**Hand-over note: visit to a visual-effects hire house**

They need a motion control camera crane: a computer-driven crane on a straight track, with a remote pan, tilt and roll head. It must repeat one camera move exactly, so that separate takes can be laid over each other. Their hired cranes are too slow, or won't go through studio doors.

- **Volume:** two a year.
- **Camera:** up to 30 kg, on 3/8-16 screws; lens motors go on 15 mm rods, 60 mm apart.
- **Reach:** 4 m from the turning centre to the pan axis, arm level.
- **Lens height:** 0.6 to 4 m on a flat floor. With the track on 1.2 m stage decks and the arm over the edge, down to deck level.
- **Movement:** 4 m of track at 2 m/s; 300° of swing at 40°/s; arm at 30°/s; head axes at 180°/s, with pan turning at least once round. Track, swing and arm reach full speed within 2 s.
- **Repeatability:** within 1 mm at the lens.
- **Supply:** 208 V three-phase, 30 A, 6.8 kW.
- **Mass:** 1,100 kg complete, without camera.
- **Access:** taken apart, it passes a 1 m door, and no piece is longer than 3.6 m.
- **Surroundings:** studios and outdoor sets, with showers between takes. Crew stand close by. On a stop or a power cut it must stay where it is.
- **Price:** about $280,000, so at most $120,000 for parts and labour.

The maker is a film-equipment builder with welders, fitters, mid-sized lathes and mills, and an electronics bench. Foundries, moulders, laminators, gear cutters, sheet-metal firms, platers and drive suppliers are all within reach.

The designer's answer:

**Getting a lens to 4 m and balancing it**

I allow 36 kg for nose and head, so 66 kg hangs on the arm with the camera. The boom pivot stands at 2,570 mm and the lens hangs 665 mm below the nose pivot. An arm of 4,200 mm at 38° up gives 2,570 + 4,200 sin 38° − 665 = 4,490 mm. At 20° down the lens is 470 mm above a flat floor. At 28° down it is about 70 mm below the track's feet, for work over a deck's edge. The lower stop and its sensor therefore get two positions. The pan axis lies 560 mm ahead of the nose pivot, so level reach is 4,760 mm.

Without a counterweight the boom motor would hold 66 × 4.2 = 277 kg m, plus about 95 for the arm: 3.6 kN m all day. A bucket of 315 kg at 1,180 mm cancels that (372 kg m). A 2 m tail would need only 186 kg, but it would sweep through the crew, so I pay in mass for a short tail. The weights are 20 steel plates of 13.5 kg. The camera is worth 30 × 4.2 / 1.18 = 107 kg, or eight of them, so each side carries six to ten.

Nose and bucket must stay level. A motor at the nose would add a drive and a brake at the worst place. A link 190 mm above the pivots does it for nothing. Some 60 kg at 0.56 m, or 330 N m, pull it with 2.5 kN at full lift, where its lever has shrunk to 131 mm.

**A narrow track for a tall crane**

The 1 m door sets the gauge at 800 mm: the pedestal is then 908 mm wide over its screw heads. Wheels on pipe rails would be cheaper, but nothing would hold them down. If the carriage runs into its end buffers, 9.6 kN acts 1.82 m below the centre of mass, and each trailing bearing is lifted with about 15 kN. Profile rails with ball blocks hold both ways.

A belt would cross the track's joint and have to be tensioned again at every set-up, so I use ground racks in metre lengths. No mill here takes a 3 m beam. Milled ledges, three to a beam, give rail and rack their seats, and are bedded in epoxy on the welded beams.

The moving crane weighs about 1,000 kg with its camera. I count on 1,025, so 2,050 J at 2 m/s. The motor's rated push adds 1.4 kN × 0.3 m = 420 J, but its 3 kN peak adds 900. That makes 2,950 J, where the two buffers each way take 2,600. So they need a longer stroke before release, and the lift on blocks and rail screws must be worked out again.

The feet stand 836 mm apart. Hang the camera before the weights, with the arm across the track, and the missing 270 × 1.18 = 319 kg m, with 34 more from the level nose, faces only about 1,020 × 0.418 = 426. So every foot has a lug that is screwed to the floor, and the weights go on first.

**Torque, and teeth without play**

- *Track:* a 9.5 N m servo through 5:1 on a 20-tooth pinion gives 1.4 kN, so 1.4 m/s² and full speed in 1.5 s. At 3,000 rpm the pinion runs at 2 m/s.
- *Swing:* 66 × 4.76² + 315 × 1.18² and about 300 for the arm make 2,230 kg m². A 3.2 N m servo, a 40:1 gearbox and 202 teeth on 18 give 1,250 N m after losses, so 40°/s takes 1.2 s. At the 3 kN m peak the gearbox sees 267 N m, where it bears 520.
- *Boom:* about 1,900 kg m², against 1,650 N m from 80:1 and 132 teeth on 18. It reaches 30°/s in 0.6 s. At the 3.2 kN m peak its gearbox sees 436 N m.
- *Head:* one hollow joint serves all three axes, with a 300 W motor and a 100:1 strain wave reducer. Its 67 N m holds 30 kg up to 0.22 m off axis.

At 4.76 m, 1 mm is 0.2 mrad, so tooth play can't be left in. Two motors braced against each other would double the drives. Instead the swing and boom gearboxes sit on rockers, and disc springs press each pinion into both flanks, on the swing up to rated torque. The boom's rocker pin lies 25 mm off the tooth force's line, so one way its spring holds only 2.3 × 87 / (84 tan 20° + 25) = 3.6 kN at the teeth, or 950 N m of the rated 1,650. That pin must move, or the spring be stronger. Ring encoders read the swing, boom and head outputs themselves. The track pinion is set by feeler to 0.08 mm.

The boom's brake holds 4.5 × 80 × 7.33 = 2,640 N m. Taking the camera off needs 1,240, but an empty bucket with the camera on needs 3,130. So a 16 mm lock pin holds the level boom while weights are loaded: beyond the brake it takes 490 N m at 177 mm, or 2.8 kN, which is 14 MPa of shear.

**Two a year, at this price**

A carbon arm would be lighter, but its mould would be paid for by two arms a year. I weld it from 3 mm 6061 sheet instead. At its root, 2.2 kN m on about 320 cm³ gives 7 MPa, so strength is no reason for carbon. From hub flange to tip it would be 3.7 m, so it parts into an 800 mm extension and a 2.9 m outer arm.

For the same reason there are no castings. Frames are laser-cut plate and sawn section, welded, then machined only where something seats. Pedestal, turret and arm are aluminium. Tail and drive arm are S355, because they are slender and their loads reverse. Swing gear, boom sector and their pinions are 42CrMo4. The turret's dome is spun from 5052, and the bucket's covers are vacuum formed over a wooden tool.

**Rain, crew and cables**

The electrics sit in the pedestal under a closed roof, which stands 9 mm out over the panels and has a drip groove. Foam seals the panels' top edges, hoods cover the fans, and a kerb keeps water out of the turret's bore.

The swing motor's cable hangs outside with a spare turn. The turret's other cables rise through the column and take the twist in their free length. The head cable runs inside the arm, with a plug at each flange and joint, and slip rings carry it through the head.

A stop ramps the drives down, then opens both contactors, and spring brakes close. Near the ends of swing and boom, safety sensors force a falling speed limit. The stop pegs therefore meet 9 J and 5 J. They are not built for a full-speed overrun, which on the swing would bring about 540 J. With crew close by, the guard alone won't do: both axes need end buffers sized for that, with ½ × 1,900 × 0.524² = 260 J on the boom, plus the drives' push. Their stroke may cost swing beyond 300°, but none of the arm's lens heights. Over a deck's edge its travel has only 1° to spare, and 1.5° past the stop its first flange, 560 mm out and 336 mm down, would hit the turret's base 568 mm below the pivot. The boom pivot must therefore be raised to make room, by 65 mm at most, or the lens no longer gets down to deck level. Still to be worked out are the buffers' stroke and place, the force on their seats and, from the stroke, the pivot's height.

**Putting it together**

The track sections are bolted first, then the ball blocks go on the rails and the pedestal is lowered onto them. Blocks on the rack's side are tightened against a shoulder, and the others find their own rail. Riser, swing gear, slewing ring and turret follow, then hub, tail, extension and arm, bucket and nose, links, boom drive, dome and head. Cables, floor screws and weights come next, and the camera last. For service the ball blocks' screws are reached from above through capped holes, and the electrics behind four screwed panels.

**Check against the brief**

The model that follows doesn't yet have the full-speed buffers on swing and boom, the higher boom pivot, the later guard, the longer track buffers or the mended boom rocker. All five hold up its release.

- Camera 30 kg: met by balance and drives, with its centre within about 0.15 m of the tilt and roll axes; its screw slots and 15 mm rods at 60 mm are there.
- Reach: met, 4.76 m level; at full lift it is 3.87 m.
- Lens height: met, 0.47 to 4.49 m on a flat floor, once the lower peg and sensor are moved to their second holes; about 70 mm below deck level over an edge.
- Track: met, 4.51 m between buffers, of which their longer stroke may take 0.5.
- Swing and pan: range met, 340° and two turns, but 300° at 40°/s is missed. The guard allows full speed over the middle 290°, so a centred 300° move must leave its first 5° at 5°/s or less, and reaches full speed only after about 2.2 s. Once the buffers can take full speed, the guard must begin only past these 300°, and on the arm only past the lens heights asked for.
- Speeds and 2 s: met by calculation outside the guard's zones, with 1.5 s on the track as the longest, or up to 2 s where the cap on the draw slows a start of all axes together, before friction; missed inside them. Within 12° of its ends the arm is slowed to as little as 4°/s, so on a flat floor it has full speed only with the lens between about 1.3 and 3.7 m. From 0.6 m it creeps through 10° in 2.5 s, until the guard is changed.
- 1 mm repeatability: to be tested, once the boom's rocker is mended.
- Supply: met with a cap on the draw, by calculation; the losses are to be tested. The ratings add up to 3 + 2 × 1 + 1.5 + 0.24 = 6.7 kW at 208 V, but losses and peaks come on top. So the controller caps the total draw at 6.8 kW when it plans a move, never during a take, at the cost of slower ramps when all axes start together. Ramps of 2 s still fit: they peak at 2.05 + 0.54 + 0.26 kW, so 4.6 kW with the head and 24 V supplies, before losses, and 4.6 / 0.75 = 6.1 kW if a quarter of the draw is lost.
- Mass: missed. The track is about 290 kg and the rest 970, so 1,260 kg. The short tail causes most of the excess. Even a 2 m tail would leave 1,260 − 129 = 1,131 kg, so I ask the buyer whether 1,260 will do.
- Door and length: met. The pedestal is 908 mm wide, and track sections go through on edge. The longest piece is the nose link's tube, 3.25 m with rod end and adjuster out.
- Showers: to be tested with a hose.
- Staying put: met by spring brakes on track, swing, boom and head, with camera on or off. With the camera on and the weights off, the boom needs the lock pin.
- Crew close by: missed, until swing, boom and track have end buffers that take a full-speed overrun.
- Cost: not costed; parts and labour must be added up against the $120,000 before release. The welded arm, the plate frames, the shared head joint and the bought drives serve it.

design.py (build123d, millimetres) builds the pieces and their assembly, and ends with product, the parts list, where each made piece names the folder of its shop programs. Its other words: bodies: what moves as one, the first standing still; joins: how the copies of a body hold; joints: a tree, each at 0 in the pose drawn; stops: copies that meet at the end of a range; loops: pins that close a linkage; couples: gears, screws, belts and cables; cables: drawn only; order: each copy with the way it comes from, and how far; show: about six seconds of the product at work; carries: the load of its use; yearly: how many are made in a year; spec: the ratings, loads, sizes and flows of such a product; drives: what moves each axis; tools: tool points with their payload. Part 1 of 6:

FILE: design.py
"""Motion control camera crane: track, swing, boom with levelled nose and counterweight bucket, and a pan, tilt and roll head."""
import math
from functools import cache

from build123d import *


# ---------------------------------------------------------------- sizes
SWING, DIP, PAN = 64, 22, -64
PIVOT_Z, ARM_L, TAIL_L = 2570, 4200, 1180
LINK_X, LINK_Z = 30, 190                       # link pins, from their pivots
SWING_RANGE, BOOM_UP, BOOM_DOWN = 170, 38, 28  # the boom's, from level
BOOM_FLOOR = 20                                # how far down it may go on a flat floor, with its lower peg and sensor in their second holes

# Threads
PITCH = {3: 0.5, 4: 0.7, 5: 0.8, 6: 1.0, 8: 1.25, 10: 1.5, 12: 1.75, 16: 2.0, 20: 2.5, 24: 3.0}
CLEAR = {3: 3.4, 4: 4.5, 5: 5.5, 6: 6.6, 8: 9, 10: 11, 12: 13.5, 16: 17.5}
CAP_HEAD = {3: (5.5, 2.5), 4: (7, 3), 5: (8.5, 4), 6: (10, 5), 8: (13, 6), 10: (16, 8), 12: (18, 10), 16: (24, 14)}  # ISO 4762: head, key
BUTTON_HEAD = {3: (5.7, 2), 4: (7.6, 2.5), 5: (9.5, 3), 6: (10.5, 4), 8: (14, 5)}                                    # ISO 7380: head, key
NUT_AF = {5: 8, 10: 16, 12: 18, 16: 24, 20: 30, 22: 26, 24: 36}
SPIGOT_PLAY, RING_PRESS = 0.12, 0.02            # on the diameter: spigots in milled bores, bearing rings in their seats
PILOT_PLAY, FIT_OVER, REAM_UNDER = 0.05, 0.012, 0.03  # on the diameter: bought pilots, dowels and ground journals, and the holes that dowels are pressed into
DOWEL_D, DOWEL_L = 10, 24
DOWEL_PRESS, DOWEL_SLIP = DOWEL_D - REAM_UNDER, DOWEL_D + 0.1  # pressed into one side, free in the other
EDGE_BREAK = 0.3                               # on cut edges that a hand meets, before they are coated

# Track
SECTION_L, TRACK_END, GAUGE = 3000, 980, 800
SECTION_X = (TRACK_END - SECTION_L / 2, TRACK_END - SECTION_L * 1.5)
TRACK_START = TRACK_END - 2 * SECTION_L        # the second section
BEAM_W, BEAM_H, BEAM_WALL, BEAM_Z = 75, 130, 10, 22
# Milled ledges give rail and rack their seats and shoulders. They are bedded on the welded beams in levelling epoxy, clamped to a master straightedge while it sets.
# No machine here takes a whole beam, so there are three to each
LEDGE_L, LEDGE_W, LEDGE_H, LEDGE_Z = 1000, 110, 20, BEAM_Z + BEAM_H
SEAT_DEPTH, RACK_SEAT_DEPTH, RACK_SHOULDER = 2, 7, 40.5  # the shoulder is from the rail's middle
LEDGE_HOLES = [20 * (k - 24.5) for k in range(50)]  # one in three meets a rail screw, wherever the ledge lies
END_T, END_W, END_H, END_BOLT_Y, END_BOLT_Z, END_DOWEL_Z = 20, 135, 120, 70, (-44, 0, 44), 22
BEAM_L, BEAM_TOP = SECTION_L - 2 * END_T, LEDGE_Z + LEDGE_H - SEAT_DEPTH
CROSS_D, CROSS_WALL, CROSS_HOLE, CROSS_X, CROSS_Z, CROSS_L = 48.3, 5, 48.5, (-1250, -625, 625, 1250), 56, 890
FOOT_PITCH, FOOT_Y, FOOT_D, FOOT_TOP = 570, 18, 56, 47
FOOT_LUG = (42, 26)                            # reach and width: each foot is screwed to the deck or floor before the boom works across the track
FEET = [FOOT_PITCH * (k - 2.5) for k in range(6)]
RAIL_W, RAIL_H, RAIL_SEAT = 23, 22, 13         # size 25 profile rail
RAIL_HOLES = [60 * (k - 24.5) for k in range(50)]
BLOCK_L, BLOCK_W, BLOCK_H, BLOCK_FLANGE, BLOCK_HOLES = 84, 70, 36, 14, (45, 57)  # size 25 flanged ball block, tapped M8
RAIL_STOP_L = 40
RACK_L, RACK_W, RACK_PITCH, RACK_LINE, RACK_HOLE_Y, RACK_SEAT = 1000, 29, 10, 25.8, 9, 20
RACK_HOLES = [125 * (k - 3.5) for k in range(8)]
RACK_Y, RACK_Z, RACK_THIN = GAUGE / 2 - RACK_SHOULDER, LEDGE_Z + LEDGE_H - RACK_SEAT_DEPTH, 0.04  # ground teeth, of rack and pinion each
TRACK_TEETH, TRACK_RATIO, TRACK_PINION_Z = 20, 5, RACK_Z + 3  # the pinion runs clear of the ledge
# Each of the track's three sensors runs on a line of its own, over one flag. A limit flag is met 25 or 45 before the buffers, and stays under its sensor through their stroke.
# Flags: line, middle along the track, distance between the screws, and the sensor's place on the carriage
FLAGS = {"Reverse flag": (294, TRACK_START + 625, 375, -80), "Home flag": (330, TRACK_END - 1125, 125, 0), "Limit flag": (312, TRACK_END - 375, 375, 80)}
FLAG_T, FLAG_W, FLAG_H, FLAG_END = 2, 14, 20, 12.5
# Two long-stroke buffers each way ride under the deck. They take 2600 J at 9.6 kN: the crane has 2050 at 2 m/s, and the motor's rated push adds 420.
# With its centre 1.82 m over them, that lifts each trailing block with 15.5 kN, where it bears 36, and each of its screws with 3.9
BUFFER_D, BUFFER_L, BUFFER_STROKE, BUFFER_Y, BUFFER_Z, BUFFER_FRONTS = 50, 410, 300, 238, 137, (305, -535)
BUFFER_REACH, BUFFER_FEET, BUFFER_FOOT, BUFFER_SCREW_Y = BUFFER_STROKE + 25, (90, 175), (90, 30, 10), 35  # the feet are from the body's front
# A stop plate's heel bears on its beam's end, so that the three bolts take 9.2 kN in plain tension: 70 MPa in the plate, 40 in the ear. From the middle bolt, x inward
STOP_T, STOP_EDGE = 20, [(-100, -30), (-20, -60), (20, -60), (116, 30), (116, 75), (-20, 75), (-100, 30)]

# Carriage and pedestal
BLOCK_TOP, FACING = BEAM_TOP + BLOCK_H, 1     # seats on welded frames are faced so deep
# A step is milled under each edge of the deck. The blocks on the rack's side lie against its shoulder; the other two are free across, and find their rail before they are tightened
STEP_DEPTH, STEP_SHOULDERS = 4, (-(GAUGE - BLOCK_W) / 2, (GAUGE - BLOCK_W) / 2 - 2)
ACCESS_D = 15                                  # a key reaches each block's screws through the outrigger's top
DECK_Z, DECK_T, DECK_X, DECK_Y, DECK_TONGUE, TONGUE_Y = BLOCK_TOP - STEP_DEPTH, 20, 470, 445, 625, 405
DECK_TOP = DECK_Z + DECK_T
TRACK_DRIVE = (-522, -RACK_Y + RACK_LINE + TRACK_TEETH * RACK_PITCH / math.tau)
# The track gearbox stands on a plate that turns about a dowel, 1 mm either way at the pinion. It is set by feeler to 0.08 of backlash, and three screws clamp it. From the pinion
ADJUSTER_PLATE = [(-98, -98), (4, -98), (88, -14), (130, -14), (130, 30), (98, 98), (-98, 98)]
ADJUSTER_T, ADJUSTER_PIN, ADJUSTER_CLAMPS = 20, (114, 0), [(-76, -76), (-76, 76), (76, 76)]
TRACK_BOX_Z, TRACK_SENSORS = DECK_TOP + ADJUSTER_T, [(x, line) for line, _, _, x in FLAGS.values()]
OUTRIGGER_X, OUTRIGGER_W, OUTRIGGER_H, OUTRIGGER_WALL = 245, 150, 130, 10
OUTRIGGER_TOP = DECK_TOP + OUTRIGGER_H
CAP_W, CAP_H, CAP_T = 166, 146, 4
CAP_HOLES, CAP_CORNER_HOLES = [[(s * (OUTRIGGER_W - OUTRIGGER_WALL) / 2, (OUTRIGGER_H - CAP_H) / 2 + z) for s in (-1, 1) for z in rows] for rows in ((0,), (-50, 50))]
CABINET, CABINET_TOP, CABINET_T, POST_W, POST_WALL = 550, 800, 20, 125, 8
POST_L = CABINET_TOP - CABINET_T - OUTRIGGER_TOP
ROOF_W, DRIP_IN, DRIP_W, DRIP_DEPTH = 572, 2.5, 4, 2  # the roof stands 9 out over the panels, with a drip groove under its rim
# Between the posts a lintel backs each panel's top edge, and a foam strip, squeezed by a third, seals it up to the roof
LINTEL_L, LINTEL_H, LINTEL_T, FOAM_H, FOAM_T = CABINET - 2 * POST_W, 30, 6, 20, 3
PANEL_T, PANEL_W, PANEL_TOP, PANEL_SCREW_X, PANEL_SCREW_Z = 2, 336, 776, 160, (386, 568, 750)
PANEL_FOOT, LOUVRE_PANEL_FOOT = OUTRIGGER_TOP + 2, DECK_TOP + 4
LOUVRE_L, LOUVRE_W, LOUVRE_H, LOUVRE_X, LOUVRE_PITCH, LOUVRE_ROWS, LOUVRE_TOP = 100, 16, 8, 95, 36, 10, 692
LEAD_NOTCH, LEAD_X, LEAD_Z = (44, 28), (-15, 0, 15), DECK_TOP + 12  # at the panel's foot, for the track sensors' leads
INLET_AT, INLET_HOLES, INLET_WINDOW = (-80, 500), (108, 44), (84, 36)  # y, z on the left panel
BUTTON_AT, GLANDS_AT, PANEL_HOLE = (90, 700), [(70, 558), (0, 640)], 22.5
FAN_W, FAN_T, FAN_HOLES, FAN_AT = 120, 25, 105, [(-70, 660), (70, 660)]
HOOD_W, HOOD_DEPTH, HOOD_SLOPE, HOOD_T = 136, 45, 22, 2
COLUMN_D, COLUMN_WALL, RING_Z, RING_T, RING_D, RING_BORE = 480, 8, 1260, 20 - FACING, 592, 340
ROOF_GLANDS, DRAIN_D, DRAIN_Z, DRAIN_AT = [(45, 0), (-25, -40), (-25, 40), (25, 55)], 12, 8, (50, 130)  # boom motor, head, junction box and limit box
LOUVRE_EARTH, LOUVRE_SPARE, PANEL_EARTH = (-95, 260), (-135, 260), (0, 400)  # earth studs, on bare spots; a louvred panel has one to spare
CLIP_R, CLIP_TAB, CLIP_T, CLIP_BORE = 286, 16, 1.5, 11  # for the swing motor's cable, under the strut ring
STRUT_D, STRUT_WALL, RUNG_D, RUNG_Z, CORNER_RUNG_Z = 40, 4, 16, 1014, 812
FRONT_STRUT = ((392, 415, DECK_TOP), (55, 266, RING_Z))
SIDE_STRUT = ((435, 360, DECK_TOP), (266, 55, RING_Z))
TRAY_W, TRAY_L, TRAY_T, TRAY_LIP, TRAY_WELL = 286, 480, 3, 25, (230, 450)
TRAY_HOLES = [(s * 134, y) for s in (-1, 1) for y in (20, -165)]
TRAY_TOP, TRAY_EARTH, DECK_EARTH = DECK_TOP + TRAY_T, (-60, -64), (-90, -254)
# Units on the tray: size, then places
UNITS = {"Track amplifier": ((90, 180, 200), [(-85, 135)]), "Axis amplifier": ((60, 180, 170), [(5, 135), (80, 135)]),
         "Head supply": ((65, 165, 250), [(12, -145)]), "Braking resistor": ((40, 165, 60), [(88, -145)])}
UNIT_HOLE_IN, UNIT_EAR, UNIT_FOOT_T = 6, 16, 3
# 35 mm top-hat rails to EN 60715: length, place and angle; and their modules: rail, width, height, places along it
DIN_W, DIN_H, DIN_T, DIN_BACK, DIN_HOLE_IN, MODULE_DEPTH = 35, 7.5, 1, 27, 25, 85
DIN_RAILS = {"Mains rail": (250, (0, -10), 0), "Control rail": (160, (-75, -150), 90)}
DIN_MODULES = {"Breaker": ("Mains rail", 72, 75, [-80]), "Contactor": ("Mains rail", 45, 90, [-19, 28]), "Fuse holder": ("Mains rail", 54, 75, [80]),
               "Logic supply": ("Control rail", 40, 125, [-58]), "Safety relay": ("Control rail", 45, 115, [-13]),
               "Terminal block": ("Control rail", 25, 50, [24]), "Head interface": ("Control rail", 35, 100, [56])}

# Riser and swing
RISER_D, RISER_WALL, RISER_FOOT_D, RISER_FOOT_T, RISER_HEAD_T, RISER_HEAD_BORE = 520, 8, 540, 20 - FACING, 20 - FACING, 416
RISER_Z, GEAR_Z, GEAR_T, GEAR_BORE = RING_Z + RING_T, 1900, 25, 270
RISER_L = GEAR_Z - RISER_HEAD_T - RISER_Z - RISER_FOOT_T
BAND_T, BAND_PLAY, FOOT_BAND_H, HEAD_BAND_H = 2, 0.2, 55, 95
RISER_BOLT_R, RISER_BOLT_AT, RISER_DOWEL_R = 256, (24, 38, 52, 66), 192  # from under the strut ring, in each quarter
MODULE, SWING_TEETH, SECTOR_TEETH, PINION_TEETH, BACKLASH = 4, 202, 132, 18, 0.1
SWING_RATIO, BOOM_RATIO = 40, 80               # gearboxes
MESH_IN = 0.25                                 # springs press the pinions so far inside the nominal centres, until both flanks bear
SWING_CENTRES, BOOM_CENTRES = [MODULE * (teeth + PINION_TEETH) / 2 - MESH_IN for teeth in (SWING_TEETH, SECTOR_TEETH)]
SLEW_D, SLEW_BORE, SLEW_RACE, SLEW_H, SLEW_RING_H, SLEW_SEAT, SLEW_PILOT = 484, 344, 414, 56, 44.5, 32, 2
SLEW_OUTER_R, SLEW_INNER_R, SLEW_BOLTS = 230, 184, 24
SLEW_Z = GEAR_Z + GEAR_T - SLEW_PILOT
# A cam holds a safety sensor on through the last 25 degrees of the swing. There the allowed speed falls to 5 degrees a second, and above it the brake closes, which needs 18 from full speed.
# So the peg meets 9 J and 23 kN at most, with the drive's peak. The third sensor gives home
SWING_SLOW, SWING_SENSOR_R, SWING_HOME_AT = 25, 265, 137
SWING_CAM, SWING_CAM_SCREW = (256, 298, 15, 20), (285, 9)  # radii, half angle and thickness; radius and half angle
SWING_SENSOR_AT = (*[90 + s * (180 - SWING_RANGE + SWING_SLOW - SWING_CAM[2]) for s in (-1, 1)], SWING_HOME_AT)
SWING_PEG_R, SWING_PEG_D, SWING_PEG_L, SWING_SLEEVE_D = 303, 25, 70, 40
SWING_SCALE, SWING_SCALE_R, SWING_READER_HOLES = (280, 324, 10), 151, [(-124, -12), (-124, 12)]

# Turret
BASE_Z, BASE_T, BASE_D, BASE_BORE = SLEW_Z + SLEW_H - SLEW_PILOT, 25, 653.8, 160
BASE_TOP = BASE_Z + BASE_T
KERB_D, KERB_H, KEY_HOLE = 200, 20, 24         # the kerb keeps rain from the bore, and a key reaches each slewing bolt as the turret is turned
SKIRT_Z, SKIRT_TOP, SKIRT_D, SKIRT_T = 1930, 2078, 664, 5
SKIRT_HOLE = (-55, 2026, 22)                   # angle, height and thread of the boom motor cable's gland
DOME_Z, DOME_LIP, DOME_TOP, DOME_R, DOME_TOP_R, DOME_ROUND, DOME_T = 2050, 30, 2905, 335.2, 228, 120, 2.95  # the wall, as spun from 3 mm sheet
DOME_SCREW_Z, DOME_SCREW_AT = 2064, [s * a for s in (-1, 1) for a in (52, 77, 103, 128)]
SLOT_W, SLOT_BRIDGE, SLOT_ROUND = 292, 280, 45
SLOT_FLARE = (258, 540)                        # at the rim, and how far up: the dome lifts off past the boom drive
WINDOW, WINDOW_AT, PORT, PORT_AT = (280, 140), (0, 2550), (110, 62), (-135, 2590)
LAMPS, LAMP_D, LAMP_H = [(-134, 16), (-117, 41), (-105, 64)], 46, 42  # round the dome, and down its shoulder
BEZEL_BORE, BEZEL_D, BEZEL_H = 45, 56, 12
CHEEK_Y, CHEEK_T, CHEEK_TOP, CHEEK_BORE, CHEEK_ARCH = 125, 20, 2865, 140, (200, 80)
CHEEK_EDGE = [(292, BASE_TOP), (292, 2120), (188, 2780), (135, CHEEK_TOP)]
CHEEK_EAR = [(259, 2330), (386, 2445), (386, 2550), (320, 2600), (210, 2640)]
TIE_W, TIE_T = 120, 20
SILL_H, SILL_T, SILL_DRAIN_D, SILL_DRAINS = 56, 8, 10, [(y, 12) for y in (-90, 0, 90)]
SILL_SCREWS = [(y, 32) for y in (-108, 0, 108)]
FORK_Y, FORK_T = 83, 12                        # lugs, nose plates and bucket plates: inner face and thickness
LOCK_AT, LOCK_D, LOCK_TRAVEL, LOCK_HOLE = (172, -42), 16, 22, 38
BOOM_DRIVE_AT, BOOM_DRIVE_LEAN = -14, 4        # round the pivot from level, and the motor from plumb
SECTOR_T, SECTOR_HUB_R, SECTOR_OVER = 25, 105, 8
SECTOR_ENDS = (BOOM_DRIVE_AT - BOOM_UP - SECTOR_OVER, BOOM_DRIVE_AT + BOOM_DOWN + SECTOR_OVER)
SECTOR_BOLTS = [(100, -34), (100, 10), (205, -46), (205, 5), (84, -74), (84, -134)]  # radius, angle
SECTOR_FIXTURE = [(150, -50), (150, 8), (232, -24)]  # holes that hold it on the mill
SECTOR_PINS = [(200, -28), (86, -104)]         # dowels
BOOM_STOP_R, BOOM_PEG_D, BOOM_PEG_L, BOOM_SLEEVE_D = 240, 35, 28, 45  # the sector's ends meet them
BOOM_PEG_SPIGOT = (25, 18)                     # in a reamed hole of the cheek
# The same guard holds through the last 12 degrees of the boom, down to 4 degrees a second; its brake needs 8, and a peg meets 5 J and 23 kN at most. Home is near level
BOOM_SENSOR_R, BOOM_SLOW, BOOM_CAM, BOOM_CAM_SCREW = 150, 12, (140, 184, 7, 10), (172, 3.5)
BOOM_SCALE, BOOM_SCALE_R, BOOM_READER_HOLES = (132, 170, 10), 76, [(-110, -12), (-110, 12)]
JUNCTION, JUNCTION_AT = (150, 50, 30), (0, 235)
LIMIT_BOX, LIMIT_BOX_AT = (110, 30, 25), (172, 190)
ARM_PLATE_T, ARM_NECK, DRIVE_W, DRIVE_PLATE_T, DRIVE_BACK = 25, 64, 170, 20, 96
# The drive arm's foot spreads under the base, between the slewing ring and the stop peg's path. Its bolts are tightened to 100 N m, on faces that are masked from the powder
ARM_FOOT = [(ARM_NECK / 2, -278), (76, -268), (76, -236), (ARM_NECK / 2, -SLEW_D / 2 - 6)]
ARM_FOOT_BOLT_AT, ARM_FOOT_DOWEL_AT = [(60, -256), (16, -306)], [(28, -262)]
DRIVE_Z = GEAR_Z - 3 - DRIVE_PLATE_T
DRIVE_BLOCK_H = BASE_Z - ARM_PLATE_T - GEAR_Z + 3
DRIVE_BOLT_AT, DRIVE_DOWEL_AT = [(66, 8), (66, -78)], [(38, -62)]  # from the pinion, on both sides
GUARD_R, GUARD_D = SWING_CENTRES - 28, 88      # the block's front, and its pocket round the pinion
# Each gearbox sits on a rocker. The swing's pin lies on the tangent at the mesh, so that the tooth force goes through it, and the boom's lies 25 further from the wheel; disc springs hold the teeth together.
# They outweigh the parting force up to rated torque: 1.0 kN x 112 / 84 against 1.13 on the swing, 2.3 kN x 87 / 84 against 2.27 on the boom.
# Above that the rocker lifts a quarter of a millimetre at the pinion, to the sides of its sleeves. Sizes from the pinion, x toward the motor, y toward the wheel
ROCKER_T, ROCKER_PIN_D, ROCKER_PINS = 18, 20, {"Swing": (-84, 36), "Boom": (-84, 11)}
ROCKER_EDGE = [(-54, 54), (84, 54), (84, -58), (-36, -58), (-36, -90), (-60, -90), (-60, -58), (-104, -30)]
# It is ground on both sides, and slides between greased bronze washers on three spot faces. Each screw clamps a flanged sleeve, longer by the float than rocker and washers, which are faced to size
ROCKER_SCREWS, ROCKER_HOLE, ROCKER_FLOAT = [(-76, -22), (70, 40), (70, -42)], 16, 0.1
ROCKER_BIAS = 0.5                              # its holes lie so far off the sleeves, away from the wheel: the pinion can follow the teeth 0.7 inward
THRUST_BORE, THRUST_D, THRUST_T, THRUST_SEAT_D = 14.2, 26, 3, 28
ROCKER_SLEEVE_D, ROCKER_SLEEVE_BORE, ROCKER_SLEEVE_FLANGE, ROCKER_SLEEVE_L = 14, 8.5, 4, ROCKER_T + 2 * THRUST_T + ROCKER_FLOAT
ROCKER_DROP = ROCKER_T + THRUST_T - FACING     # from the fixed plate to the gearbox
SPRING_AT, SPRING_D, SPRING_L = (-60, -76, 9), 20, 21
ANCHOR_X, ANCHOR_W, ANCHOR_SCREWS = (-32, 31), 28, [(x, SPRING_AT[1]) for x in (5, 21)]
GEARBOX_W, GEARBOX_HOLES, GEARBOX_PILOT, GEARBOX_NOSE, GEARBOX_NECK, OUTPUT_D, OUTPUT_L, KEY_W, KEY_TOP = 110, 88, 85, 25, 120, 32, 66, 10, 19.3
PINION_FOOT, PINION_HUB, PINION_HUB_D, PINION_FACE = GEARBOX_NOSE + 2, 16, 56, 24
# Servo motors: frame, length, pilot, bolt circle, bolt, flange, shaft, shaft length
BIG_SERVO, SMALL_SERVO = (130, 250, 110, 145, 8, 14, 24, 45), (80, 170, 70, 90, 6, 9, 19, 32)
TRACK_GEARBOX_H, TRACK_GEARBOX_W, TRACK_GEARBOX_BOLT_R, TRACK_GEARBOX_PILOT = 114, 134, 78, 80
SENSOR_D, SENSOR_L, SENSOR_NUT_T, SENSOR_GAP = 12, 75, 4, 2  # M12 x 1 inductive sensors

# Boom bearings; each Y and END is a distance from the boom's middle plane
HUB_Y, HUB_T, HUB_WEB_T = 95, 15, 6
TRUNNION_PILOT, TRUNNION_FLANGE, TRUNNION_FLANGE_T, TRUNNION_BOLT_R, TRUNNION_BORE, TRUNNION_END = 70, 130, 14, 54, 50, 238
TAPER_BORE, TAPER_D, TAPER_W, TAPER_Y = 80, 125, 29, 180  # 32016
SEAL_BORE, SEAL_D, SEAL_W, SEAL_Y = 85, 110, 12, 128
HOUSING_FLANGE, HOUSING_FLANGE_T, HOUSING_BOLT_R, HOUSING_D, HOUSING_END = 190, 15, 84, 146, 222
RING_NUT_D, RING_NUT_W, RING_NUT_HOLE_R, RING_NUT_SCREW_Z = 124, 30, 52, 22
RING_NUT_NOSE, RING_NUT_NOSE_L = 100, 14       # the outer seal runs on it

# Hub and arm, in the boom's frame: x toward the nose, z up
HUB_BACK, HUB_BACK_T, HUB_FRONT = -150, 20, 545
HUB_BACK_Z, ARM_Z = (-280, 95), (-330, 36)
TAIL_BOLTS, TAIL_DOWELS = [(y, z) for y in (-28, 28) for z in (68, 30, -216, -254)], [(-66, -70), (66, -130)]  # a driver passes between the tubes
FLANGE_T, FLANGE_Y, FLANGE_Z, FLANGE_BOLT_Y = 15, 125, (-336, 68), 113
FLANGE_BOLTS = [(s * FLANGE_BOLT_Y, z) for s in (-1, 1) for z in (-318, -195, -72, 50)]
FLANGE_DOWELS = [(-FLANGE_BOLT_Y, -10), (FLANGE_BOLT_Y, -256)]
FLANGE_SOCKET, FLANGE_TONGUE = (0, -30), 44    # the head cable parts at each flange
EXT_L, EXT_Y, EXT_T, EXT_FRAME_T, EXT_RAIL, EXT_RIB, EXT_SLOT = 800, 90, 4, 8, 22, 12, 20
EXT_BOX_L, ARM_ROOT = EXT_L - 2 * FLANGE_T, HUB_FRONT + EXT_L + FLANGE_T
ARM_T, ARM_INSET = 3, 3
ARM_Y, ARM_TIP_Y = 95, 72
ARM_TOP_END, ARM_BOTTOM_END, ARM_CHIN_END, ARM_EYE_R = (4090, 14), (3870, -252), (4190, -48), 46
HAND_HOLE, HAND_HOLE_D, STRAP = (1640, -150), 110, (290, 30, 4)
TOP_STRAP, TOP_STRAP_X = (2440, 40, 3), 1400
BULKHEAD_X = (2200, 3050, 4080)
DOUBLER_T, DOUBLER_X, DOUBLER_INSET = 5, 3880, 6
GROMMET_AT, GROMMET_D = (3900, 45), 32

# Tail truss: each chord's (y, z) at the root plate, the middle frame and the end plate
TAIL_T, TAIL_MID, TAIL_END = 12, -512, 200 - TAIL_L
TAIL_FRAME_T, TAIL_FRAME_CROSS = 20, 26        # the middle frame's cross bars brace the chords sideways
TOP_CHORD, TOP_CHORD_D = ((70, 60), (68, 10), (58, -178)), 26.9
LOW_CHORD, LOW_CHORD_D = ((70, -248), (68, -182), (58, -228)), 33.7
DIAGONAL, DIAGONAL_D, CHORD_WALL = ((70, 8), (68, -134)), 21.3, 3.2
TAIL_END_Y, TAIL_END_Z, TAIL_FORK_Y, TAIL_FORK_T = 79, (-254, -152), 52, 10

# Pivots and levelling links
BALL_BORE, BALL_D, BALL_W = 25, 52, 15         # 6205
PIVOT_D, PIVOT_L, PIVOT_BORE, BALL_SEAT = 66, 160, 46, BALL_D - RING_PRESS
PIN_D, PIN_HEAD_T, ROD_END_W, ROD_END_D, ROD_END_L, ROD_END_THREAD = 20, 8, 25, 53, 78, 45
LINK_D, LINK_WALL, INSERT_L, INSERT_SPIGOT, LINK_GAP = 45, 3, 60, 25, 50  # the gap is from a pin to its link's end
ADJUSTER_D, ADJUSTER_L, LOCK_NUT_T = 32, 850, 10

# Bucket, about its pivot
POD = [(186, -268), (298, -108), (298, -48), (180, 46)]  # half its side view
POD_DEPTH, POD_T, POD_EDGE, POD_DRAFT, POD_GAP = 236, 2.8, 18, 3, 1
POD_BEAD_Y, POD_BEAD_R, POD_BEAD_H = -36, 14, 5
POD_PLAN = [(320, -30), (294, 78), (214, POD_DEPTH)]
POD_END = [(-290, -30), (-290, 146), (-112, POD_DEPTH), (-20, POD_DEPTH), (60, 146), (60, -30)]
TOWER = [(110, 40), (2, LINK_Z + 27), (-64, LINK_Z + 27), (-110, 40)]
BACK_T, BACK_R, BACK_FLOOR_END, TOWER_BACK_H = 3, 6, -55, 150
POSTS, POST_D, POST_TIP = [(-120, -68), (120, -68)], 25, 12
WEIGHT = [(172, -252), (250, -132), (250, -46), (168, 28)]
WEIGHT_T, WEIGHT_NOTCH = 15, 64
WEIGHTS, FEWEST_WEIGHTS, POST_THREAD = 10, 6, 24  # a side: all balance a 30 kg camera, and the fewest the bare head
POST_LEAD = (1, 3)                             # a cone leads the weights from the thread onto the shank
POST_BEVEL = 7                                 # welded full from inside the bucket and dressed flush, it holds the pull of the nut, which is tightened to 120 N m

# Nose and head
PAN_X, FLOOR_Z, FLOOR_T, FLOOR_X = 560, -145, 15, (300, 625)
NOSE_PLATE = [(-8, LINK_Z + 34), (70, LINK_Z + 34), (165, 10), (330, -75), (FLOOR_X[1], -118), (FLOOR_X[1], FLOOR_Z - FLOOR_T - 3),
              (290, FLOOR_Z - FLOOR_T - 3), (170, -265), (-85, -265), (-48, 0)]
FLOOR_SCREW_X, FLOOR_DOWEL_X = (325, 400, 475, 605), (345, 585)
# The edges on which the head's plates are bolted are milled, and two dowels locate each joint
HEAD_DOWEL_D, HEAD_DOWEL_L, HEAD_DOWEL_IN, HEAD_DOWEL_HOLE = 6, 20, 11, 15
HEAD_DOWEL_PRESS, HEAD_DOWEL_SLIP = HEAD_DOWEL_D - 0.01, HEAD_DOWEL_D + REAM_UNDER
FLOOR_SLOT = (HEAD_DOWEL_D + 2, HEAD_DOWEL_D + 0.05)  # the nose floor's front dowel lies in a slot that points at the rear one, and sets only the height
YOKE_W, YOKE_D, YOKE_WALL, YOKE_CAP_T, TILT_DROP = 130, 80, 6, 4, 490
YOKE_GLAND_Z, YOKE_GLAND_D = 170, 20           # above the tilt axis, and its thread
YOKE_PATH = [(-65, -40), (170, -40), (290, -160), (290, -73 - TILT_DROP)]
CRADLE_T, CRADLE_H, CRADLE_BACK = 15, 116, 175
CRADLE_SCREW_Z, CRADLE_DOWEL_Z = (-46, -20, 20, 46), (-33, 33)
# The head's lead has eleven thin-wall cores, 7.8 across, in a 10 mm jacket. That to the roll joint lies on the cradle's side, 9 or more outside all that rolls
HEAD_LEAD_D, HEAD_CLIP_Y, HEAD_NOTCH = 10, -110, (32, 14)
ROLL_PLATE_T, PLATFORM_DROP, PLATFORM_W, PLATFORM_L, PLATFORM_T = 12, 135, 126, 420, 15
PLATFORM_SCREW_X, PLATFORM_DOWEL_X = (-45, -15, 15, 45), (-30, 30)
CAMERA_SLOT, CAMERA_SLOT_X, CAMERA_SLOT_Y = (250, 10), (-32, 0, 32), 230  # for 3/8-16 camera screws
CAMERA_BOX, CAMERA_BOX_Y, CAMERA_BOX_HOLES = (80, 60, 25), 58, [(-32, 0), (32, 0)]  # under the platform
ROD_D, ROD_L, ROD_SPACING, ROD_DROP = 15, 125, 60, 85  # 15 mm lightweight lens rod standard
BRIDGE_W, BRIDGE_T, BRIDGE_SCREW_X = 90, 20, 14
FOCUS_AT, FOCUS_GEAR = (22, 38), (36, 8)       # from its rod

# Head joint, along its axis from the mounting face, motor toward +z
JOINT_D, JOINT_RATIO, JOINT_PILOT, MOUNT_R = 110, 100, 86, 49
OUTPUT_Z, OUTPUT_SPIGOT, OUTPUT_BOLT_R, REDUCER_T, REDUCER_PILOT = -30, 30, 24, 10, 67
THIN_BORE, THIN_D, THIN_W, FRONT_BEARING_Z = 25, 37, 7, 20  # 6805
THIN_SEAT, WAVE_H, WAVE_SQUEEZE = THIN_D + 0.02, 2, 0.2  # the front ring is bonded in, and the rear one slides against a wave spring
STATOR_D, STATOR_BORE, STATOR_Z, STATOR_L, ROTOR_BORE, ROTOR_Z = 76, 46, 32, 30, 30, (35, 57)
BELL_Z, BELL_T, BELL_SPIGOT, BELL_D, BELL_SCREW_R, LEAD_R = 72, 10, 4, 105, 46, 33.5
BRAKE_D, BRAKE_T, BRAKE_BORE, BRAKE_SCREW_R = 58, 14, 24, 24.5
STANDOFF_R, STANDOFF_L, JOINT_BOARD_D, JOINT_BOARD_BORE, BOARD_T = 45, 22, 100, 17, 1.6
COVER_TOP, COVER_END_T, COVER_SOCKET_R, SLIP_D, SLIP_SCREW_R = 163, 4, 37, 30, 19.5
SOCKET_THREAD, SOCKET_D, SOCKET_H, ELBOW_Z, ELBOW_L = 20, 23, 20, 37, 45  # M23 hybrid connectors
SLIP_SPIGOT, COUPLING_L = HEAD_LEAD_D, 8
SHAFT_BORE, SHAFT_NOSE, SHAFT_Z, CABLE_TUBE_D, CABLE_TUBE_WALL = 17, 22, (-2, 101), 15, 1
BRAKE_Z, REAR_BEARING_Z = BELL_Z + BELL_T, BELL_Z - BELL_SPIGOT
JOINT_PLUGS = {"feed": (35, 0), "motor": (5, 42), "brake": (-35, -19), "encoder": (-20.5, -11)}
JOINT_BOARD_Z, CABLE_TUBE_Z = BRAKE_Z + STANDOFF_L, OUTPUT_Z - 4
# The cable tube brings the output's angle up to an inductive ring encoder on the board. That has no magnet and minds none, so the rotor's ring is the only one in the joint
OUTPUT_READER, OUTPUT_READER_SCREW_R, OUTPUT_RING, OUTPUT_GAP = (32, 5), 12.5, (30, 4), 0.4
OUTPUT_RING_Z = JOINT_BOARD_Z + BOARD_T + OUTPUT_READER[1] + OUTPUT_GAP
CABLE_TUBE_TOP = OUTPUT_RING_Z + OUTPUT_RING[1] + 1

UP = (Align.CENTER, Align.CENTER, Align.MIN)
DOWN = (Align.CENTER, Align.CENTER, Align.MAX)


# ---------------------------------------------------------------- patterns and features
def polar(r, angle):
    return (r * math.cos(math.radians(angle)), r * math.sin(math.radians(angle)))


def circle_of(r, count, start=0):
    return [polar(r, start + 360 * k / count) for k in range(count)]


def corners(a, b=None, about=(0, 0)):
    return [(about[0] + x * a / 2, about[1] + y * (b or a) / 2) for x in (-1, 1) for y in (-1, 1)]


def mirrored(edge):
    """A closed outline from its right-hand edge."""
    return [*edge, *[(-x, y) for x, y in reversed(edge)]]


def face_at(origin, normal, x_dir=None):
    return Plane(origin=origin, z_dir=normal, x_dir=x_dir)


def radial(r, angle, z):
    return face_at((*polar(r, angle), z), (*polar(1, angle), 0))


def drill(d, places, face=Plane.XY, depth=None):
    """Holes from a face of the piece being built, through all if no depth is given."""
    with Locations(face), Locations(*places):
        Hole(d / 2, depth)


def tap(size, places, face, depth):
    """Blind threads, drilled three pitches deeper."""
    drill(size, places, face, depth)
    drill(round(size - PITCH[size], 1), places, face, depth + 3 * PITCH[size])


def outline(points, radius=0):
    with BuildSketch(mode=Mode.PRIVATE) as sketch:
        Polygon(*points, align=None)
        if radius:
            fillet(sketch.vertices(), radius)
    return sketch.sketch


def plate(sketch, thickness):
    extrude(sketch, thickness, dir=(0, 0, 1))


def turn(profile):
    """Revolves (radius, z) points about z; a third number chamfers that corner."""
    points = []
    for k, (r, z, *size) in enumerate(profile):
        for other in (profile[k - 1], profile[(k + 1) % len(profile)]) if size else ():
            step = size[0] / math.dist((r, z), other[:2])
            points.append((r + (other[0] - r) * step, z + (other[1] - z) * step))
        points += [] if size else [(r, z)]
    revolve(Plane.XZ * outline(points), Axis.Z)


def sleeve(d, bore, z0, z1, edge=0):
    turn([(r / 2, z, edge)[:3 if edge else 2] for r, z in ((bore, z0), (d, z0), (d, z1), (bore, z1))])


def hexagon(across, z0, z1, mode=Mode.ADD):
    with BuildSketch(Plane.XY.offset(z0), mode=Mode.PRIVATE) as sketch:
        RegularPolygon(across / 2, 6, major_radius=False)
    extrude(sketch.sketch, z1 - z0, dir=(0, 0, 1), mode=mode)


def box_section(w, h, wall):
    with BuildSketch(mode=Mode.PRIVATE) as sketch:
        RectangleRounded(w, h, 2)
        Rectangle(w - 2 * wall, h - 2 * wall, mode=Mode.SUBTRACT)
    return sketch.sketch


def gear_outline(teeth, module=MODULE, backlash=BACKLASH):
    """Involute spur teeth of 20 degrees, the first on +x."""
    pitch_r = module * teeth / 2
    base_r, root_r, tip_r = pitch_r * math.cos(math.radians(20)), pitch_r - 1.25 * module, pitch_r + module
    involute = lambda r: math.degrees(math.tan(a := math.acos(min(base_r / r, 1))) - a)
    half = lambda r: 90 / teeth - math.degrees(backlash / 2 / pitch_r) + involute(pitch_r) - involute(r)
    foot_r = max(base_r, root_r)
    root_round = 0.5 * module * (foot_r > root_r)
    run = math.degrees(root_round / (root_r + root_round))
    radii = [foot_r + (tip_r - foot_r) * k / 4 for k in range(5)]
    edges = []
    for middle in (360 * k / teeth for k in range(teeth)):
        for way in (-1, 1):
            edges.append(Edge.make_spline([Vector(*polar(r, middle + way * half(r))) for r in radii]))
            if foot_r > root_r:
                heel, toe = [Vector(*polar(r, middle + way * a)) for r, a in ((root_r + root_round, half(foot_r)), (root_r, half(foot_r) + run))]
                edges.append(Edge.make_line(polar(foot_r, middle + way * half(foot_r)), heel))
                edges.append(Edge.make_tangent_arc(heel, -heel.normalized(), toe))
        edges.append(Edge.make_three_point_arc(*(polar(tip_r, middle + way * half(tip_r)) for way in (-1, 0, 1))))
        edges.append(Edge.make_three_point_arc(*(polar(root_r, middle + a) for a in (half(foot_r) + run, 180 / teeth, 360 / teeth - half(foot_r) - run))))
    return Face(Wire(edges))


def member(start, end, normal):
    """The place of a tube that runs from start to end, with x toward the normal of the face that it starts on."""
    axis, normal = (Vector(end) - Vector(start)).normalized(), Vector(normal)
    return Location(Plane(origin=start, z_dir=axis, x_dir=normal - axis * normal.dot(axis)))


def mitred(d, wall, start, end, normal, end_normal=None):
    """A round tube or bar, sawn to the faces at its ends; both normals point along it."""
    place, length = Plane(member(start, end, normal)), (Vector(end) - Vector(start)).length
    local = lambda way: place.to_local_coords(Vector(start) + Vector(way))
    with BuildPart() as tube:
        with BuildSketch(Plane.XY.offset(-d)):
            Circle(d / 2)
            if wall:
                Circle(d / 2 - wall, mode=Mode.SUBTRACT)
        extrude(amount=length + 2 * d)
        split(bisect_by=face_at((0, 0, 0), local(normal)), keep=Keep.TOP)
        split(bisect_by=face_at((0, 0, length), local(end_normal or normal)), keep=Keep.BOTTOM)
    return tube.part


def straight_tube(d, wall, length):
    with BuildPart() as tube:
        sleeve(d, d - 2 * wall, 0, length)
    return tube.part


def both_sides(points):
    return [(s * y, z) for y, z in points for s in (-1, 1)]


def turned(places, about, angle):
    """Places that are given from a point, in axes turned by an angle."""
    return [(about[0] + polar(x, angle)[0] - polar(y, angle)[1], about[1] + polar(x, angle)[1] + polar(y, angle)[0]) for x, y in places]


def between(a, b, x):
    """The height at x on the line from a to b."""
    return a[1] + (b[1] - a[1]) * (x - a[0]) / (b[0] - a[0])


# Hole patterns that two pieces share
RISER_HOLES, RISER_DOWELS = [p for a in RISER_BOLT_AT for p in circle_of(RISER_BOLT_R, 4, a)], circle_of(RISER_DOWEL_R, 2)
SLEW_OUTER_HOLES, GEAR_DOWELS = circle_of(SLEW_OUTER_R, SLEW_BOLTS), circle_of(SLEW_OUTER_R, 2, 180 / SLEW_BOLTS)
SLEW_INNER_HOLES = [p for p in circle_of(SLEW_INNER_R, SLEW_BOLTS) if not CHEEK_Y - 10 < abs(p[1]) < CHEEK_Y + CHEEK_T + 10]
SWING_SCALE_HOLES, BOOM_SCALE_HOLES = circle_of(SWING_SCALE_R, 3, 30), circle_of(BOOM_SCALE_R, 3, 30)
SWING_CAM_HOLES, BOOM_CAM_HOLES = [[polar(r, s * half) for s in (-1, 1)] for r, half in (SWING_CAM_SCREW, BOOM_CAM_SCREW)]
ARM_FOOT_BOLTS, ARM_FOOT_DOWELS = both_sides(ARM_FOOT_BOLT_AT), both_sides(ARM_FOOT_DOWEL_AT)
SWING_PEG = polar(SWING_PEG_R, SWING + 90)
SWING_SENSORS = [polar(SWING_SENSOR_R, a) for a in SWING_SENSOR_AT]
BOOM_LEAD = BOOM_SLOW - BOOM_CAM[2]
BOOM_SENSORS = [polar(BOOM_SENSOR_R, -90 + a) for a in (BOOM_LEAD - BOOM_DOWN, BOOM_UP - BOOM_LEAD, 0)]
BOOM_STOP_HALF = math.degrees(math.asin((BOOM_SLEEVE_D / 2 + 0.2) / BOOM_STOP_R))
BOOM_STOPS = [polar(BOOM_STOP_R, SECTOR_ENDS[0] - BOOM_DOWN - BOOM_STOP_HALF), polar(BOOM_STOP_R, SECTOR_ENDS[1] + BOOM_UP + BOOM_STOP_HALF)]
FLOOR_STOP, FLOOR_SENSOR = polar(BOOM_STOP_R, SECTOR_ENDS[0] - BOOM_FLOOR - BOOM_STOP_HALF), polar(BOOM_SENSOR_R, -90 + BOOM_LEAD - BOOM_FLOOR)
TRUNNION_HOLES, HOUSING_HOLES = circle_of(TRUNNION_BOLT_R, 6), circle_of(HOUSING_BOLT_R, 6, 30)
SECTOR_HOLES, SECTOR_FIXTURE_HOLES, SECTOR_DOWELS = [[polar(*p) for p in places] for places in (SECTOR_BOLTS, SECTOR_FIXTURE, SECTOR_PINS)]
BOOM_PINION = polar(BOOM_CENTRES, BOOM_DRIVE_AT)
LINK_PINS = [(-LINK_X, LINK_Z), (LINK_X, LINK_Z)]
TRACK_GEARBOX_HOLES = circle_of(TRACK_GEARBOX_BOLT_R, 4)
BLOCK_AT = corners(2 * OUTRIGGER_X, GAUGE)
BLOCK_SCREWS = [p for at in BLOCK_AT for p in corners(*BLOCK_HOLES, at)]
BUFFER_HOLES = both_sides([(BUFFER_SCREW_Y, -back) for back in BUFFER_FEET])
BUFFER_SCREWS = [(front + math.copysign(1, front) * z, s * BUFFER_Y + y) for front in BUFFER_FRONTS for s in (-1, 1) for y, z in BUFFER_HOLES]
PANEL_HOLES = [(s * PANEL_SCREW_X, z) for s in (-1, 1) for z in PANEL_SCREW_Z]
FAN_SCREWS = [p for at in FAN_AT for p in corners(FAN_HOLES, about=at)]
UNIT_SCREWS = [(x, y + s * (size[1] / 2 - UNIT_HOLE_IN)) for size, places in UNITS.values() for x, y in places for s in (-1, 1)]
DIN_SCREWS = [p for length, at, angle in DIN_RAILS.values() for p in turned(both_sides([(length / 2 - DIN_HOLE_IN, 0)]), at, angle)]
JUNCTION_HOLES, LIMIT_BOX_HOLES = [both_sides([(box[0] / 2 - 8, 0)]) for box in (JUNCTION, LIMIT_BOX)]
MOUNT_HOLES, REDUCER_HOLES, OUTPUT_HOLES = circle_of(MOUNT_R, 6), circle_of(MOUNT_R, 2, 90), circle_of(OUTPUT_BOLT_R, 6)
BELL_HOLES, BRAKE_HOLES, STANDOFF_HOLES = circle_of(BELL_SCREW_R, 4, 45), circle_of(BRAKE_SCREW_R, 3), circle_of(STANDOFF_R, 3)
SLIP_HOLES, OUTPUT_READER_HOLES, COVER_SCREW_AT = circle_of(SLIP_SCREW_R, 3, 60), circle_of(OUTPUT_READER_SCREW_R, 3, 90), (90, 210, 330)


# ---------------------------------------------------------------- track
def make_track_beam():
    with BuildPart() as beam:
        extrude(Plane.YZ * Pos(0, BEAM_H / 2) * box_section(BEAM_W, BEAM_H, BEAM_WALL), BEAM_L / 2, both=True)
        drill(6, [(x, 0) for x in RAIL_HOLES], Plane.XY.offset(BEAM_H), BEAM_WALL + 1)
        drill(12, [(x, -FOOT_Y) for x in FEET], Plane.XY, BEAM_WALL + 1)
        drill(CROSS_HOLE, [(x, CROSS_Z) for x in CROSS_X], Plane.XZ)
    return beam.part


def make_cross_tube():
    return straight_tube(CROSS_D, CROSS_WALL, CROSS_L)


def make_end_plate():
    """Closes a beam, with an ear inside the track for the joint's bolts and dowel. The plate at a beam's far end is turned over, so that each tight hole faces a free one."""
    with BuildPart() as end:
        with BuildSketch():
            with Locations(((END_W - BEAM_W) / 2, 0)):
                RectangleRounded(END_W, END_H, 4)
        extrude(amount=END_T)
        drill(CLEAR[12], [(END_BOLT_Y, z) for z in END_BOLT_Z])
        drill(DOWEL_PRESS, [(END_BOLT_Y, END_DOWEL_Z)])
        drill(DOWEL_SLIP, [(END_BOLT_Y, -END_DOWEL_Z)])
    return end.part


def make_rack_ledge():
    """The rail's middle is on y = 0, and the rack lies toward +y."""
    outer, inner, rail_z, rack_z = -BEAM_W / 2, LEDGE_W - BEAM_W / 2, LEDGE_H - SEAT_DEPTH, LEDGE_H - RACK_SEAT_DEPTH
    section = [(outer, 0), (inner, 0), (inner, rack_z), (RACK_SHOULDER, rack_z), (RACK_SHOULDER, LEDGE_H), (RAIL_W / 2, LEDGE_H), (RAIL_W / 2, rail_z), (outer, rail_z)]
    with BuildPart() as ledge:
        extrude(Plane.YZ * outline(section), LEDGE_L / 2, both=True)
        drill(CLEAR[6], [(x, 0) for x in LEDGE_HOLES])
        drill(8, [(x, RACK_SHOULDER + RACK_HOLE_Y) for x in RACK_HOLES])
    return ledge.part


def make_stop_plate():
    with BuildPart() as stop:
        plate(outline(STOP_EDGE, 12), STOP_T)
        drill(CLEAR[12], [(0, z) for z in END_BOLT_Z])
    return stop.part


def flag_shape(name):
    """A flag's underside, a Z from its lip to the edge of its foot on the far ledge, its length and its holes."""
    line, _, screws, _ = FLAGS[name]
    web, lip = line + FLAG_W / 2 - FLAG_T, FLAG_H - FLAG_T
    path = [(line - FLAG_W / 2, lip), (web, lip), (web, 0), (RACK_Y, 0)]
    return path, screws + 2 * FLAG_END, both_sides([(screws / 2, RACK_Y - RACK_HOLE_Y)])


def track_flag(name):
    path, length, holes = flag_shape(name)
    with BuildPart() as flag:
        add(Plane.YZ.offset(-length / 2) * folded(path, FLAG_T, FLAG_T, length))
        drill(CLEAR[8], holes)
    return flag.part


def make_limit_flag():
    return track_flag("Limit flag")


def make_reverse_flag():
    return track_flag("Reverse flag")


def make_home_flag():
    return track_flag("Home flag")


def rail_section(gap=0):
    w = RAIL_W / 2 + gap
    return outline(mirrored([(w, 0), (w, 8), (w - 3, 11), (w - 3, 14), (w, 17), (w, RAIL_H + gap)]))

def make_rail():
    with BuildPart() as rail:
        extrude(Plane.YZ * rail_section(), SECTION_L / 2, both=True)
        with Locations(*[(x, 0, RAIL_H) for x in RAIL_HOLES]):
            CounterBoreHole(3.5, 5.5, RAIL_H - RAIL_SEAT)
    return rail.part


def make_ball_block():
    under = BLOCK_H - BLOCK_FLANGE
    with BuildPart() as block:
        extrude(Plane.YZ * outline(mirrored([(22, 5.5), (22, under), (BLOCK_W / 2, under), (BLOCK_W / 2, BLOCK_H)])), BLOCK_L / 2, both=True)
        extrude(Plane.YZ * rail_section(0.03), BLOCK_L, both=True, mode=Mode.SUBTRACT)
        drill(8, corners(*BLOCK_HOLES))
    return block.part


def make_rail_stop():
    """Clamped on a rail's end by its two screws, it keeps the blocks from running off."""
    with BuildPart() as stop:
        extrude(Plane.YZ * outline(mirrored([(22, 4), (22, RAIL_H + 5)]), 2), RAIL_STOP_L / 2, both=True)
        extrude(Plane.YZ * rail_section(), RAIL_STOP_L, both=True, mode=Mode.SUBTRACT)
        with Locations((0, 0, RAIL_H + 5)), GridLocations(RAIL_STOP_L / 2, 0, 2, 1):
            Cylinder(4.25, 5, align=UP)
    return stop.part


def make_rack():
    module, slope = RACK_PITCH / math.pi, math.tan(math.radians(20))
    flank = lambda y: RACK_PITCH / 4 - RACK_THIN / 2 - (y - RACK_LINE) * slope
    root, tip = RACK_LINE - 1.25 * module, RACK_LINE + module
    middles = [RACK_PITCH * (k + 0.5) - RACK_L / 2 for k in range(RACK_L // RACK_PITCH)]
    teeth = [(x + s * flank(y), y) for x in middles for s, y in ((-1, root), (-1, tip), (1, tip), (1, root))]
    with BuildPart() as rack:
        plate(outline([(RACK_L / 2, root), (RACK_L / 2, 0), (-RACK_L / 2, 0), (-RACK_L / 2, root), *teeth]), RACK_W)
        with Locations(*[(x, RACK_HOLE_Y, RACK_W) for x in RACK_HOLES]):
            CounterBoreHole(5, 7.5, RACK_W - RACK_SEAT)
    return rack.part


def make_track_pinion():
    with BuildPart() as pinion:
        plate(gear_outline(TRACK_TEETH, RACK_PITCH / math.pi, RACK_THIN), RACK_W)
        drill(25, [(0, 0)])
        Box(15.8, 8, RACK_W, align=(Align.MIN, Align.CENTER, Align.MIN), mode=Mode.SUBTRACT)
    return pinion.part


def make_foot():
    with BuildPart() as foot:
        turn([(0, 0), (FOOT_D / 2, 0), (FOOT_D / 2, 4), (10, 10), (6, 10), (6, FOOT_TOP), (0, FOOT_TOP)])
        with BuildSketch():
            SlotCenterPoint((0, -FOOT_LUG[0] / 2), (0, 0), FOOT_LUG[1])
        extrude(amount=4)
        drill(CLEAR[10], [(0, -FOOT_LUG[0])])
        hexagon(NUT_AF[12], BEAM_Z - 7, BEAM_Z)
    return foot.part


def make_tube_plug():
    with BuildPart() as plug:
        bore = CROSS_D / 2 - CROSS_WALL + 0.04  # over its ribs, as pressed in
        turn([(bore - 2, -14), (bore, -14, 1), (bore, 0), (CROSS_D / 2, 0), (CROSS_D / 2, 4, 1.5), (0, 4), (0, 1), (bore - 2, 1)])
    return plug.part


def make_track_buffer():
    """Its rod points along z from the body's front, and is drawn right out; its two feet stand toward +y."""
    r, button, rise, (foot_w, foot_l, foot_t) = BUFFER_D / 2, BUFFER_REACH - 20, DECK_Z - BUFFER_Z, BUFFER_FOOT
    foot = outline(mirrored([(r - 5, 0), (r - 5, rise - foot_t), (foot_w / 2, rise - foot_t), (foot_w / 2, rise)]))
    with BuildPart() as buffer:
        turn([(0, -BUFFER_L), (r, -BUFFER_L, 2), (r, 0, 2), (10, 0), (10, button), (17.5, button), (17.5, BUFFER_REACH, 1), (0, BUFFER_REACH)])
        for back in BUFFER_FEET:
            extrude(Pos(0, 0, -back) * foot, foot_l / 2, both=True)
        drill(CLEAR[8], BUFFER_HOLES, Plane.XZ)
    return buffer.part


# ---------------------------------------------------------------- carriage and pedestal
def make_deck():
    with BuildPart() as deck:
        half = [(DECK_X, DECK_Y), (-DECK_X, DECK_Y), (-DECK_X - DECK_Y + TONGUE_Y, TONGUE_Y), (-DECK_TONGUE, TONGUE_Y)]
        plate(outline([*half, *[(x, -y) for x, y in reversed(half)]], 10), DECK_T)
        with BuildSketch():
            RectangleRounded(*TRAY_WELL, 15)
        extrude(amount=DECK_T, mode=Mode.SUBTRACT)
        for shoulder in STEP_SHOULDERS:
            with Locations((0, shoulder)):
                Box(3 * DECK_X, DECK_Y, STEP_DEPTH, align=(Align.CENTER, Align.MIN if shoulder > 0 else Align.MAX, Align.MIN), mode=Mode.SUBTRACT)
        drill(TRACK_GEARBOX_PILOT, [TRACK_DRIVE])
        drill(10, turned(ADJUSTER_CLAMPS, TRACK_DRIVE, 0))
        drill(DOWEL_PRESS, turned([ADJUSTER_PIN], TRACK_DRIVE, 0))
        drill(CLEAR[8], BLOCK_SCREWS)
        drill(8, BUFFER_SCREWS)
        drill(6, TRAY_HOLES)
        drill(5, [DECK_EARTH])
        drill(SENSOR_D, TRACK_SENSORS)
    return deck.part


def make_track_drive_plate():
    with BuildPart() as adjuster:
        plate(outline(ADJUSTER_PLATE, 12), ADJUSTER_T)
        drill(TRACK_GEARBOX_PILOT, [(0, 0)])
        drill(8, TRACK_GEARBOX_HOLES)
        drill(DOWEL_D + REAM_UNDER, [ADJUSTER_PIN])
        drill(CLEAR[12], ADJUSTER_CLAMPS)
    return adjuster.part


def make_outrigger():
    """Carries the cabinet's posts out to two ball blocks, whose screws pass its floor."""
    screws = [p for s in (-1, 1) for p in corners(*BLOCK_HOLES, (0, s * GAUGE / 2))]
    with BuildPart() as beam:
        extrude(Plane.XZ * box_section(OUTRIGGER_W, OUTRIGGER_H, OUTRIGGER_WALL), DECK_Y, both=True)
        for s in (-1, 1):
            end = face_at((0, s * DECK_Y, 0), (0, s, 0), (-s, 0, 0))
            tap(5, CAP_HOLES, end, 12)
            tap(4, CAP_CORNER_HOLES, end, 10)
        drill(CLEAR[8], screws, Plane.XY.offset(-OUTRIGGER_H / 2), OUTRIGGER_WALL + 1)
        drill(ACCESS_D, screws, Plane.XY.offset(OUTRIGGER_H / 2), OUTRIGGER_WALL + 1)
    return beam.part


def make_access_cap():
    with BuildPart() as cap:
        rib = ACCESS_D / 2 + 0.04  # as pressed in
        turn([(rib - 1.5, -8), (rib, -8, 0.8), (rib, 0), (rib + 1.5, 0), (rib + 1.5, 1.5, 1), (0, 1.5), (0, 0), (rib - 1.5, 0)])
    return cap.part
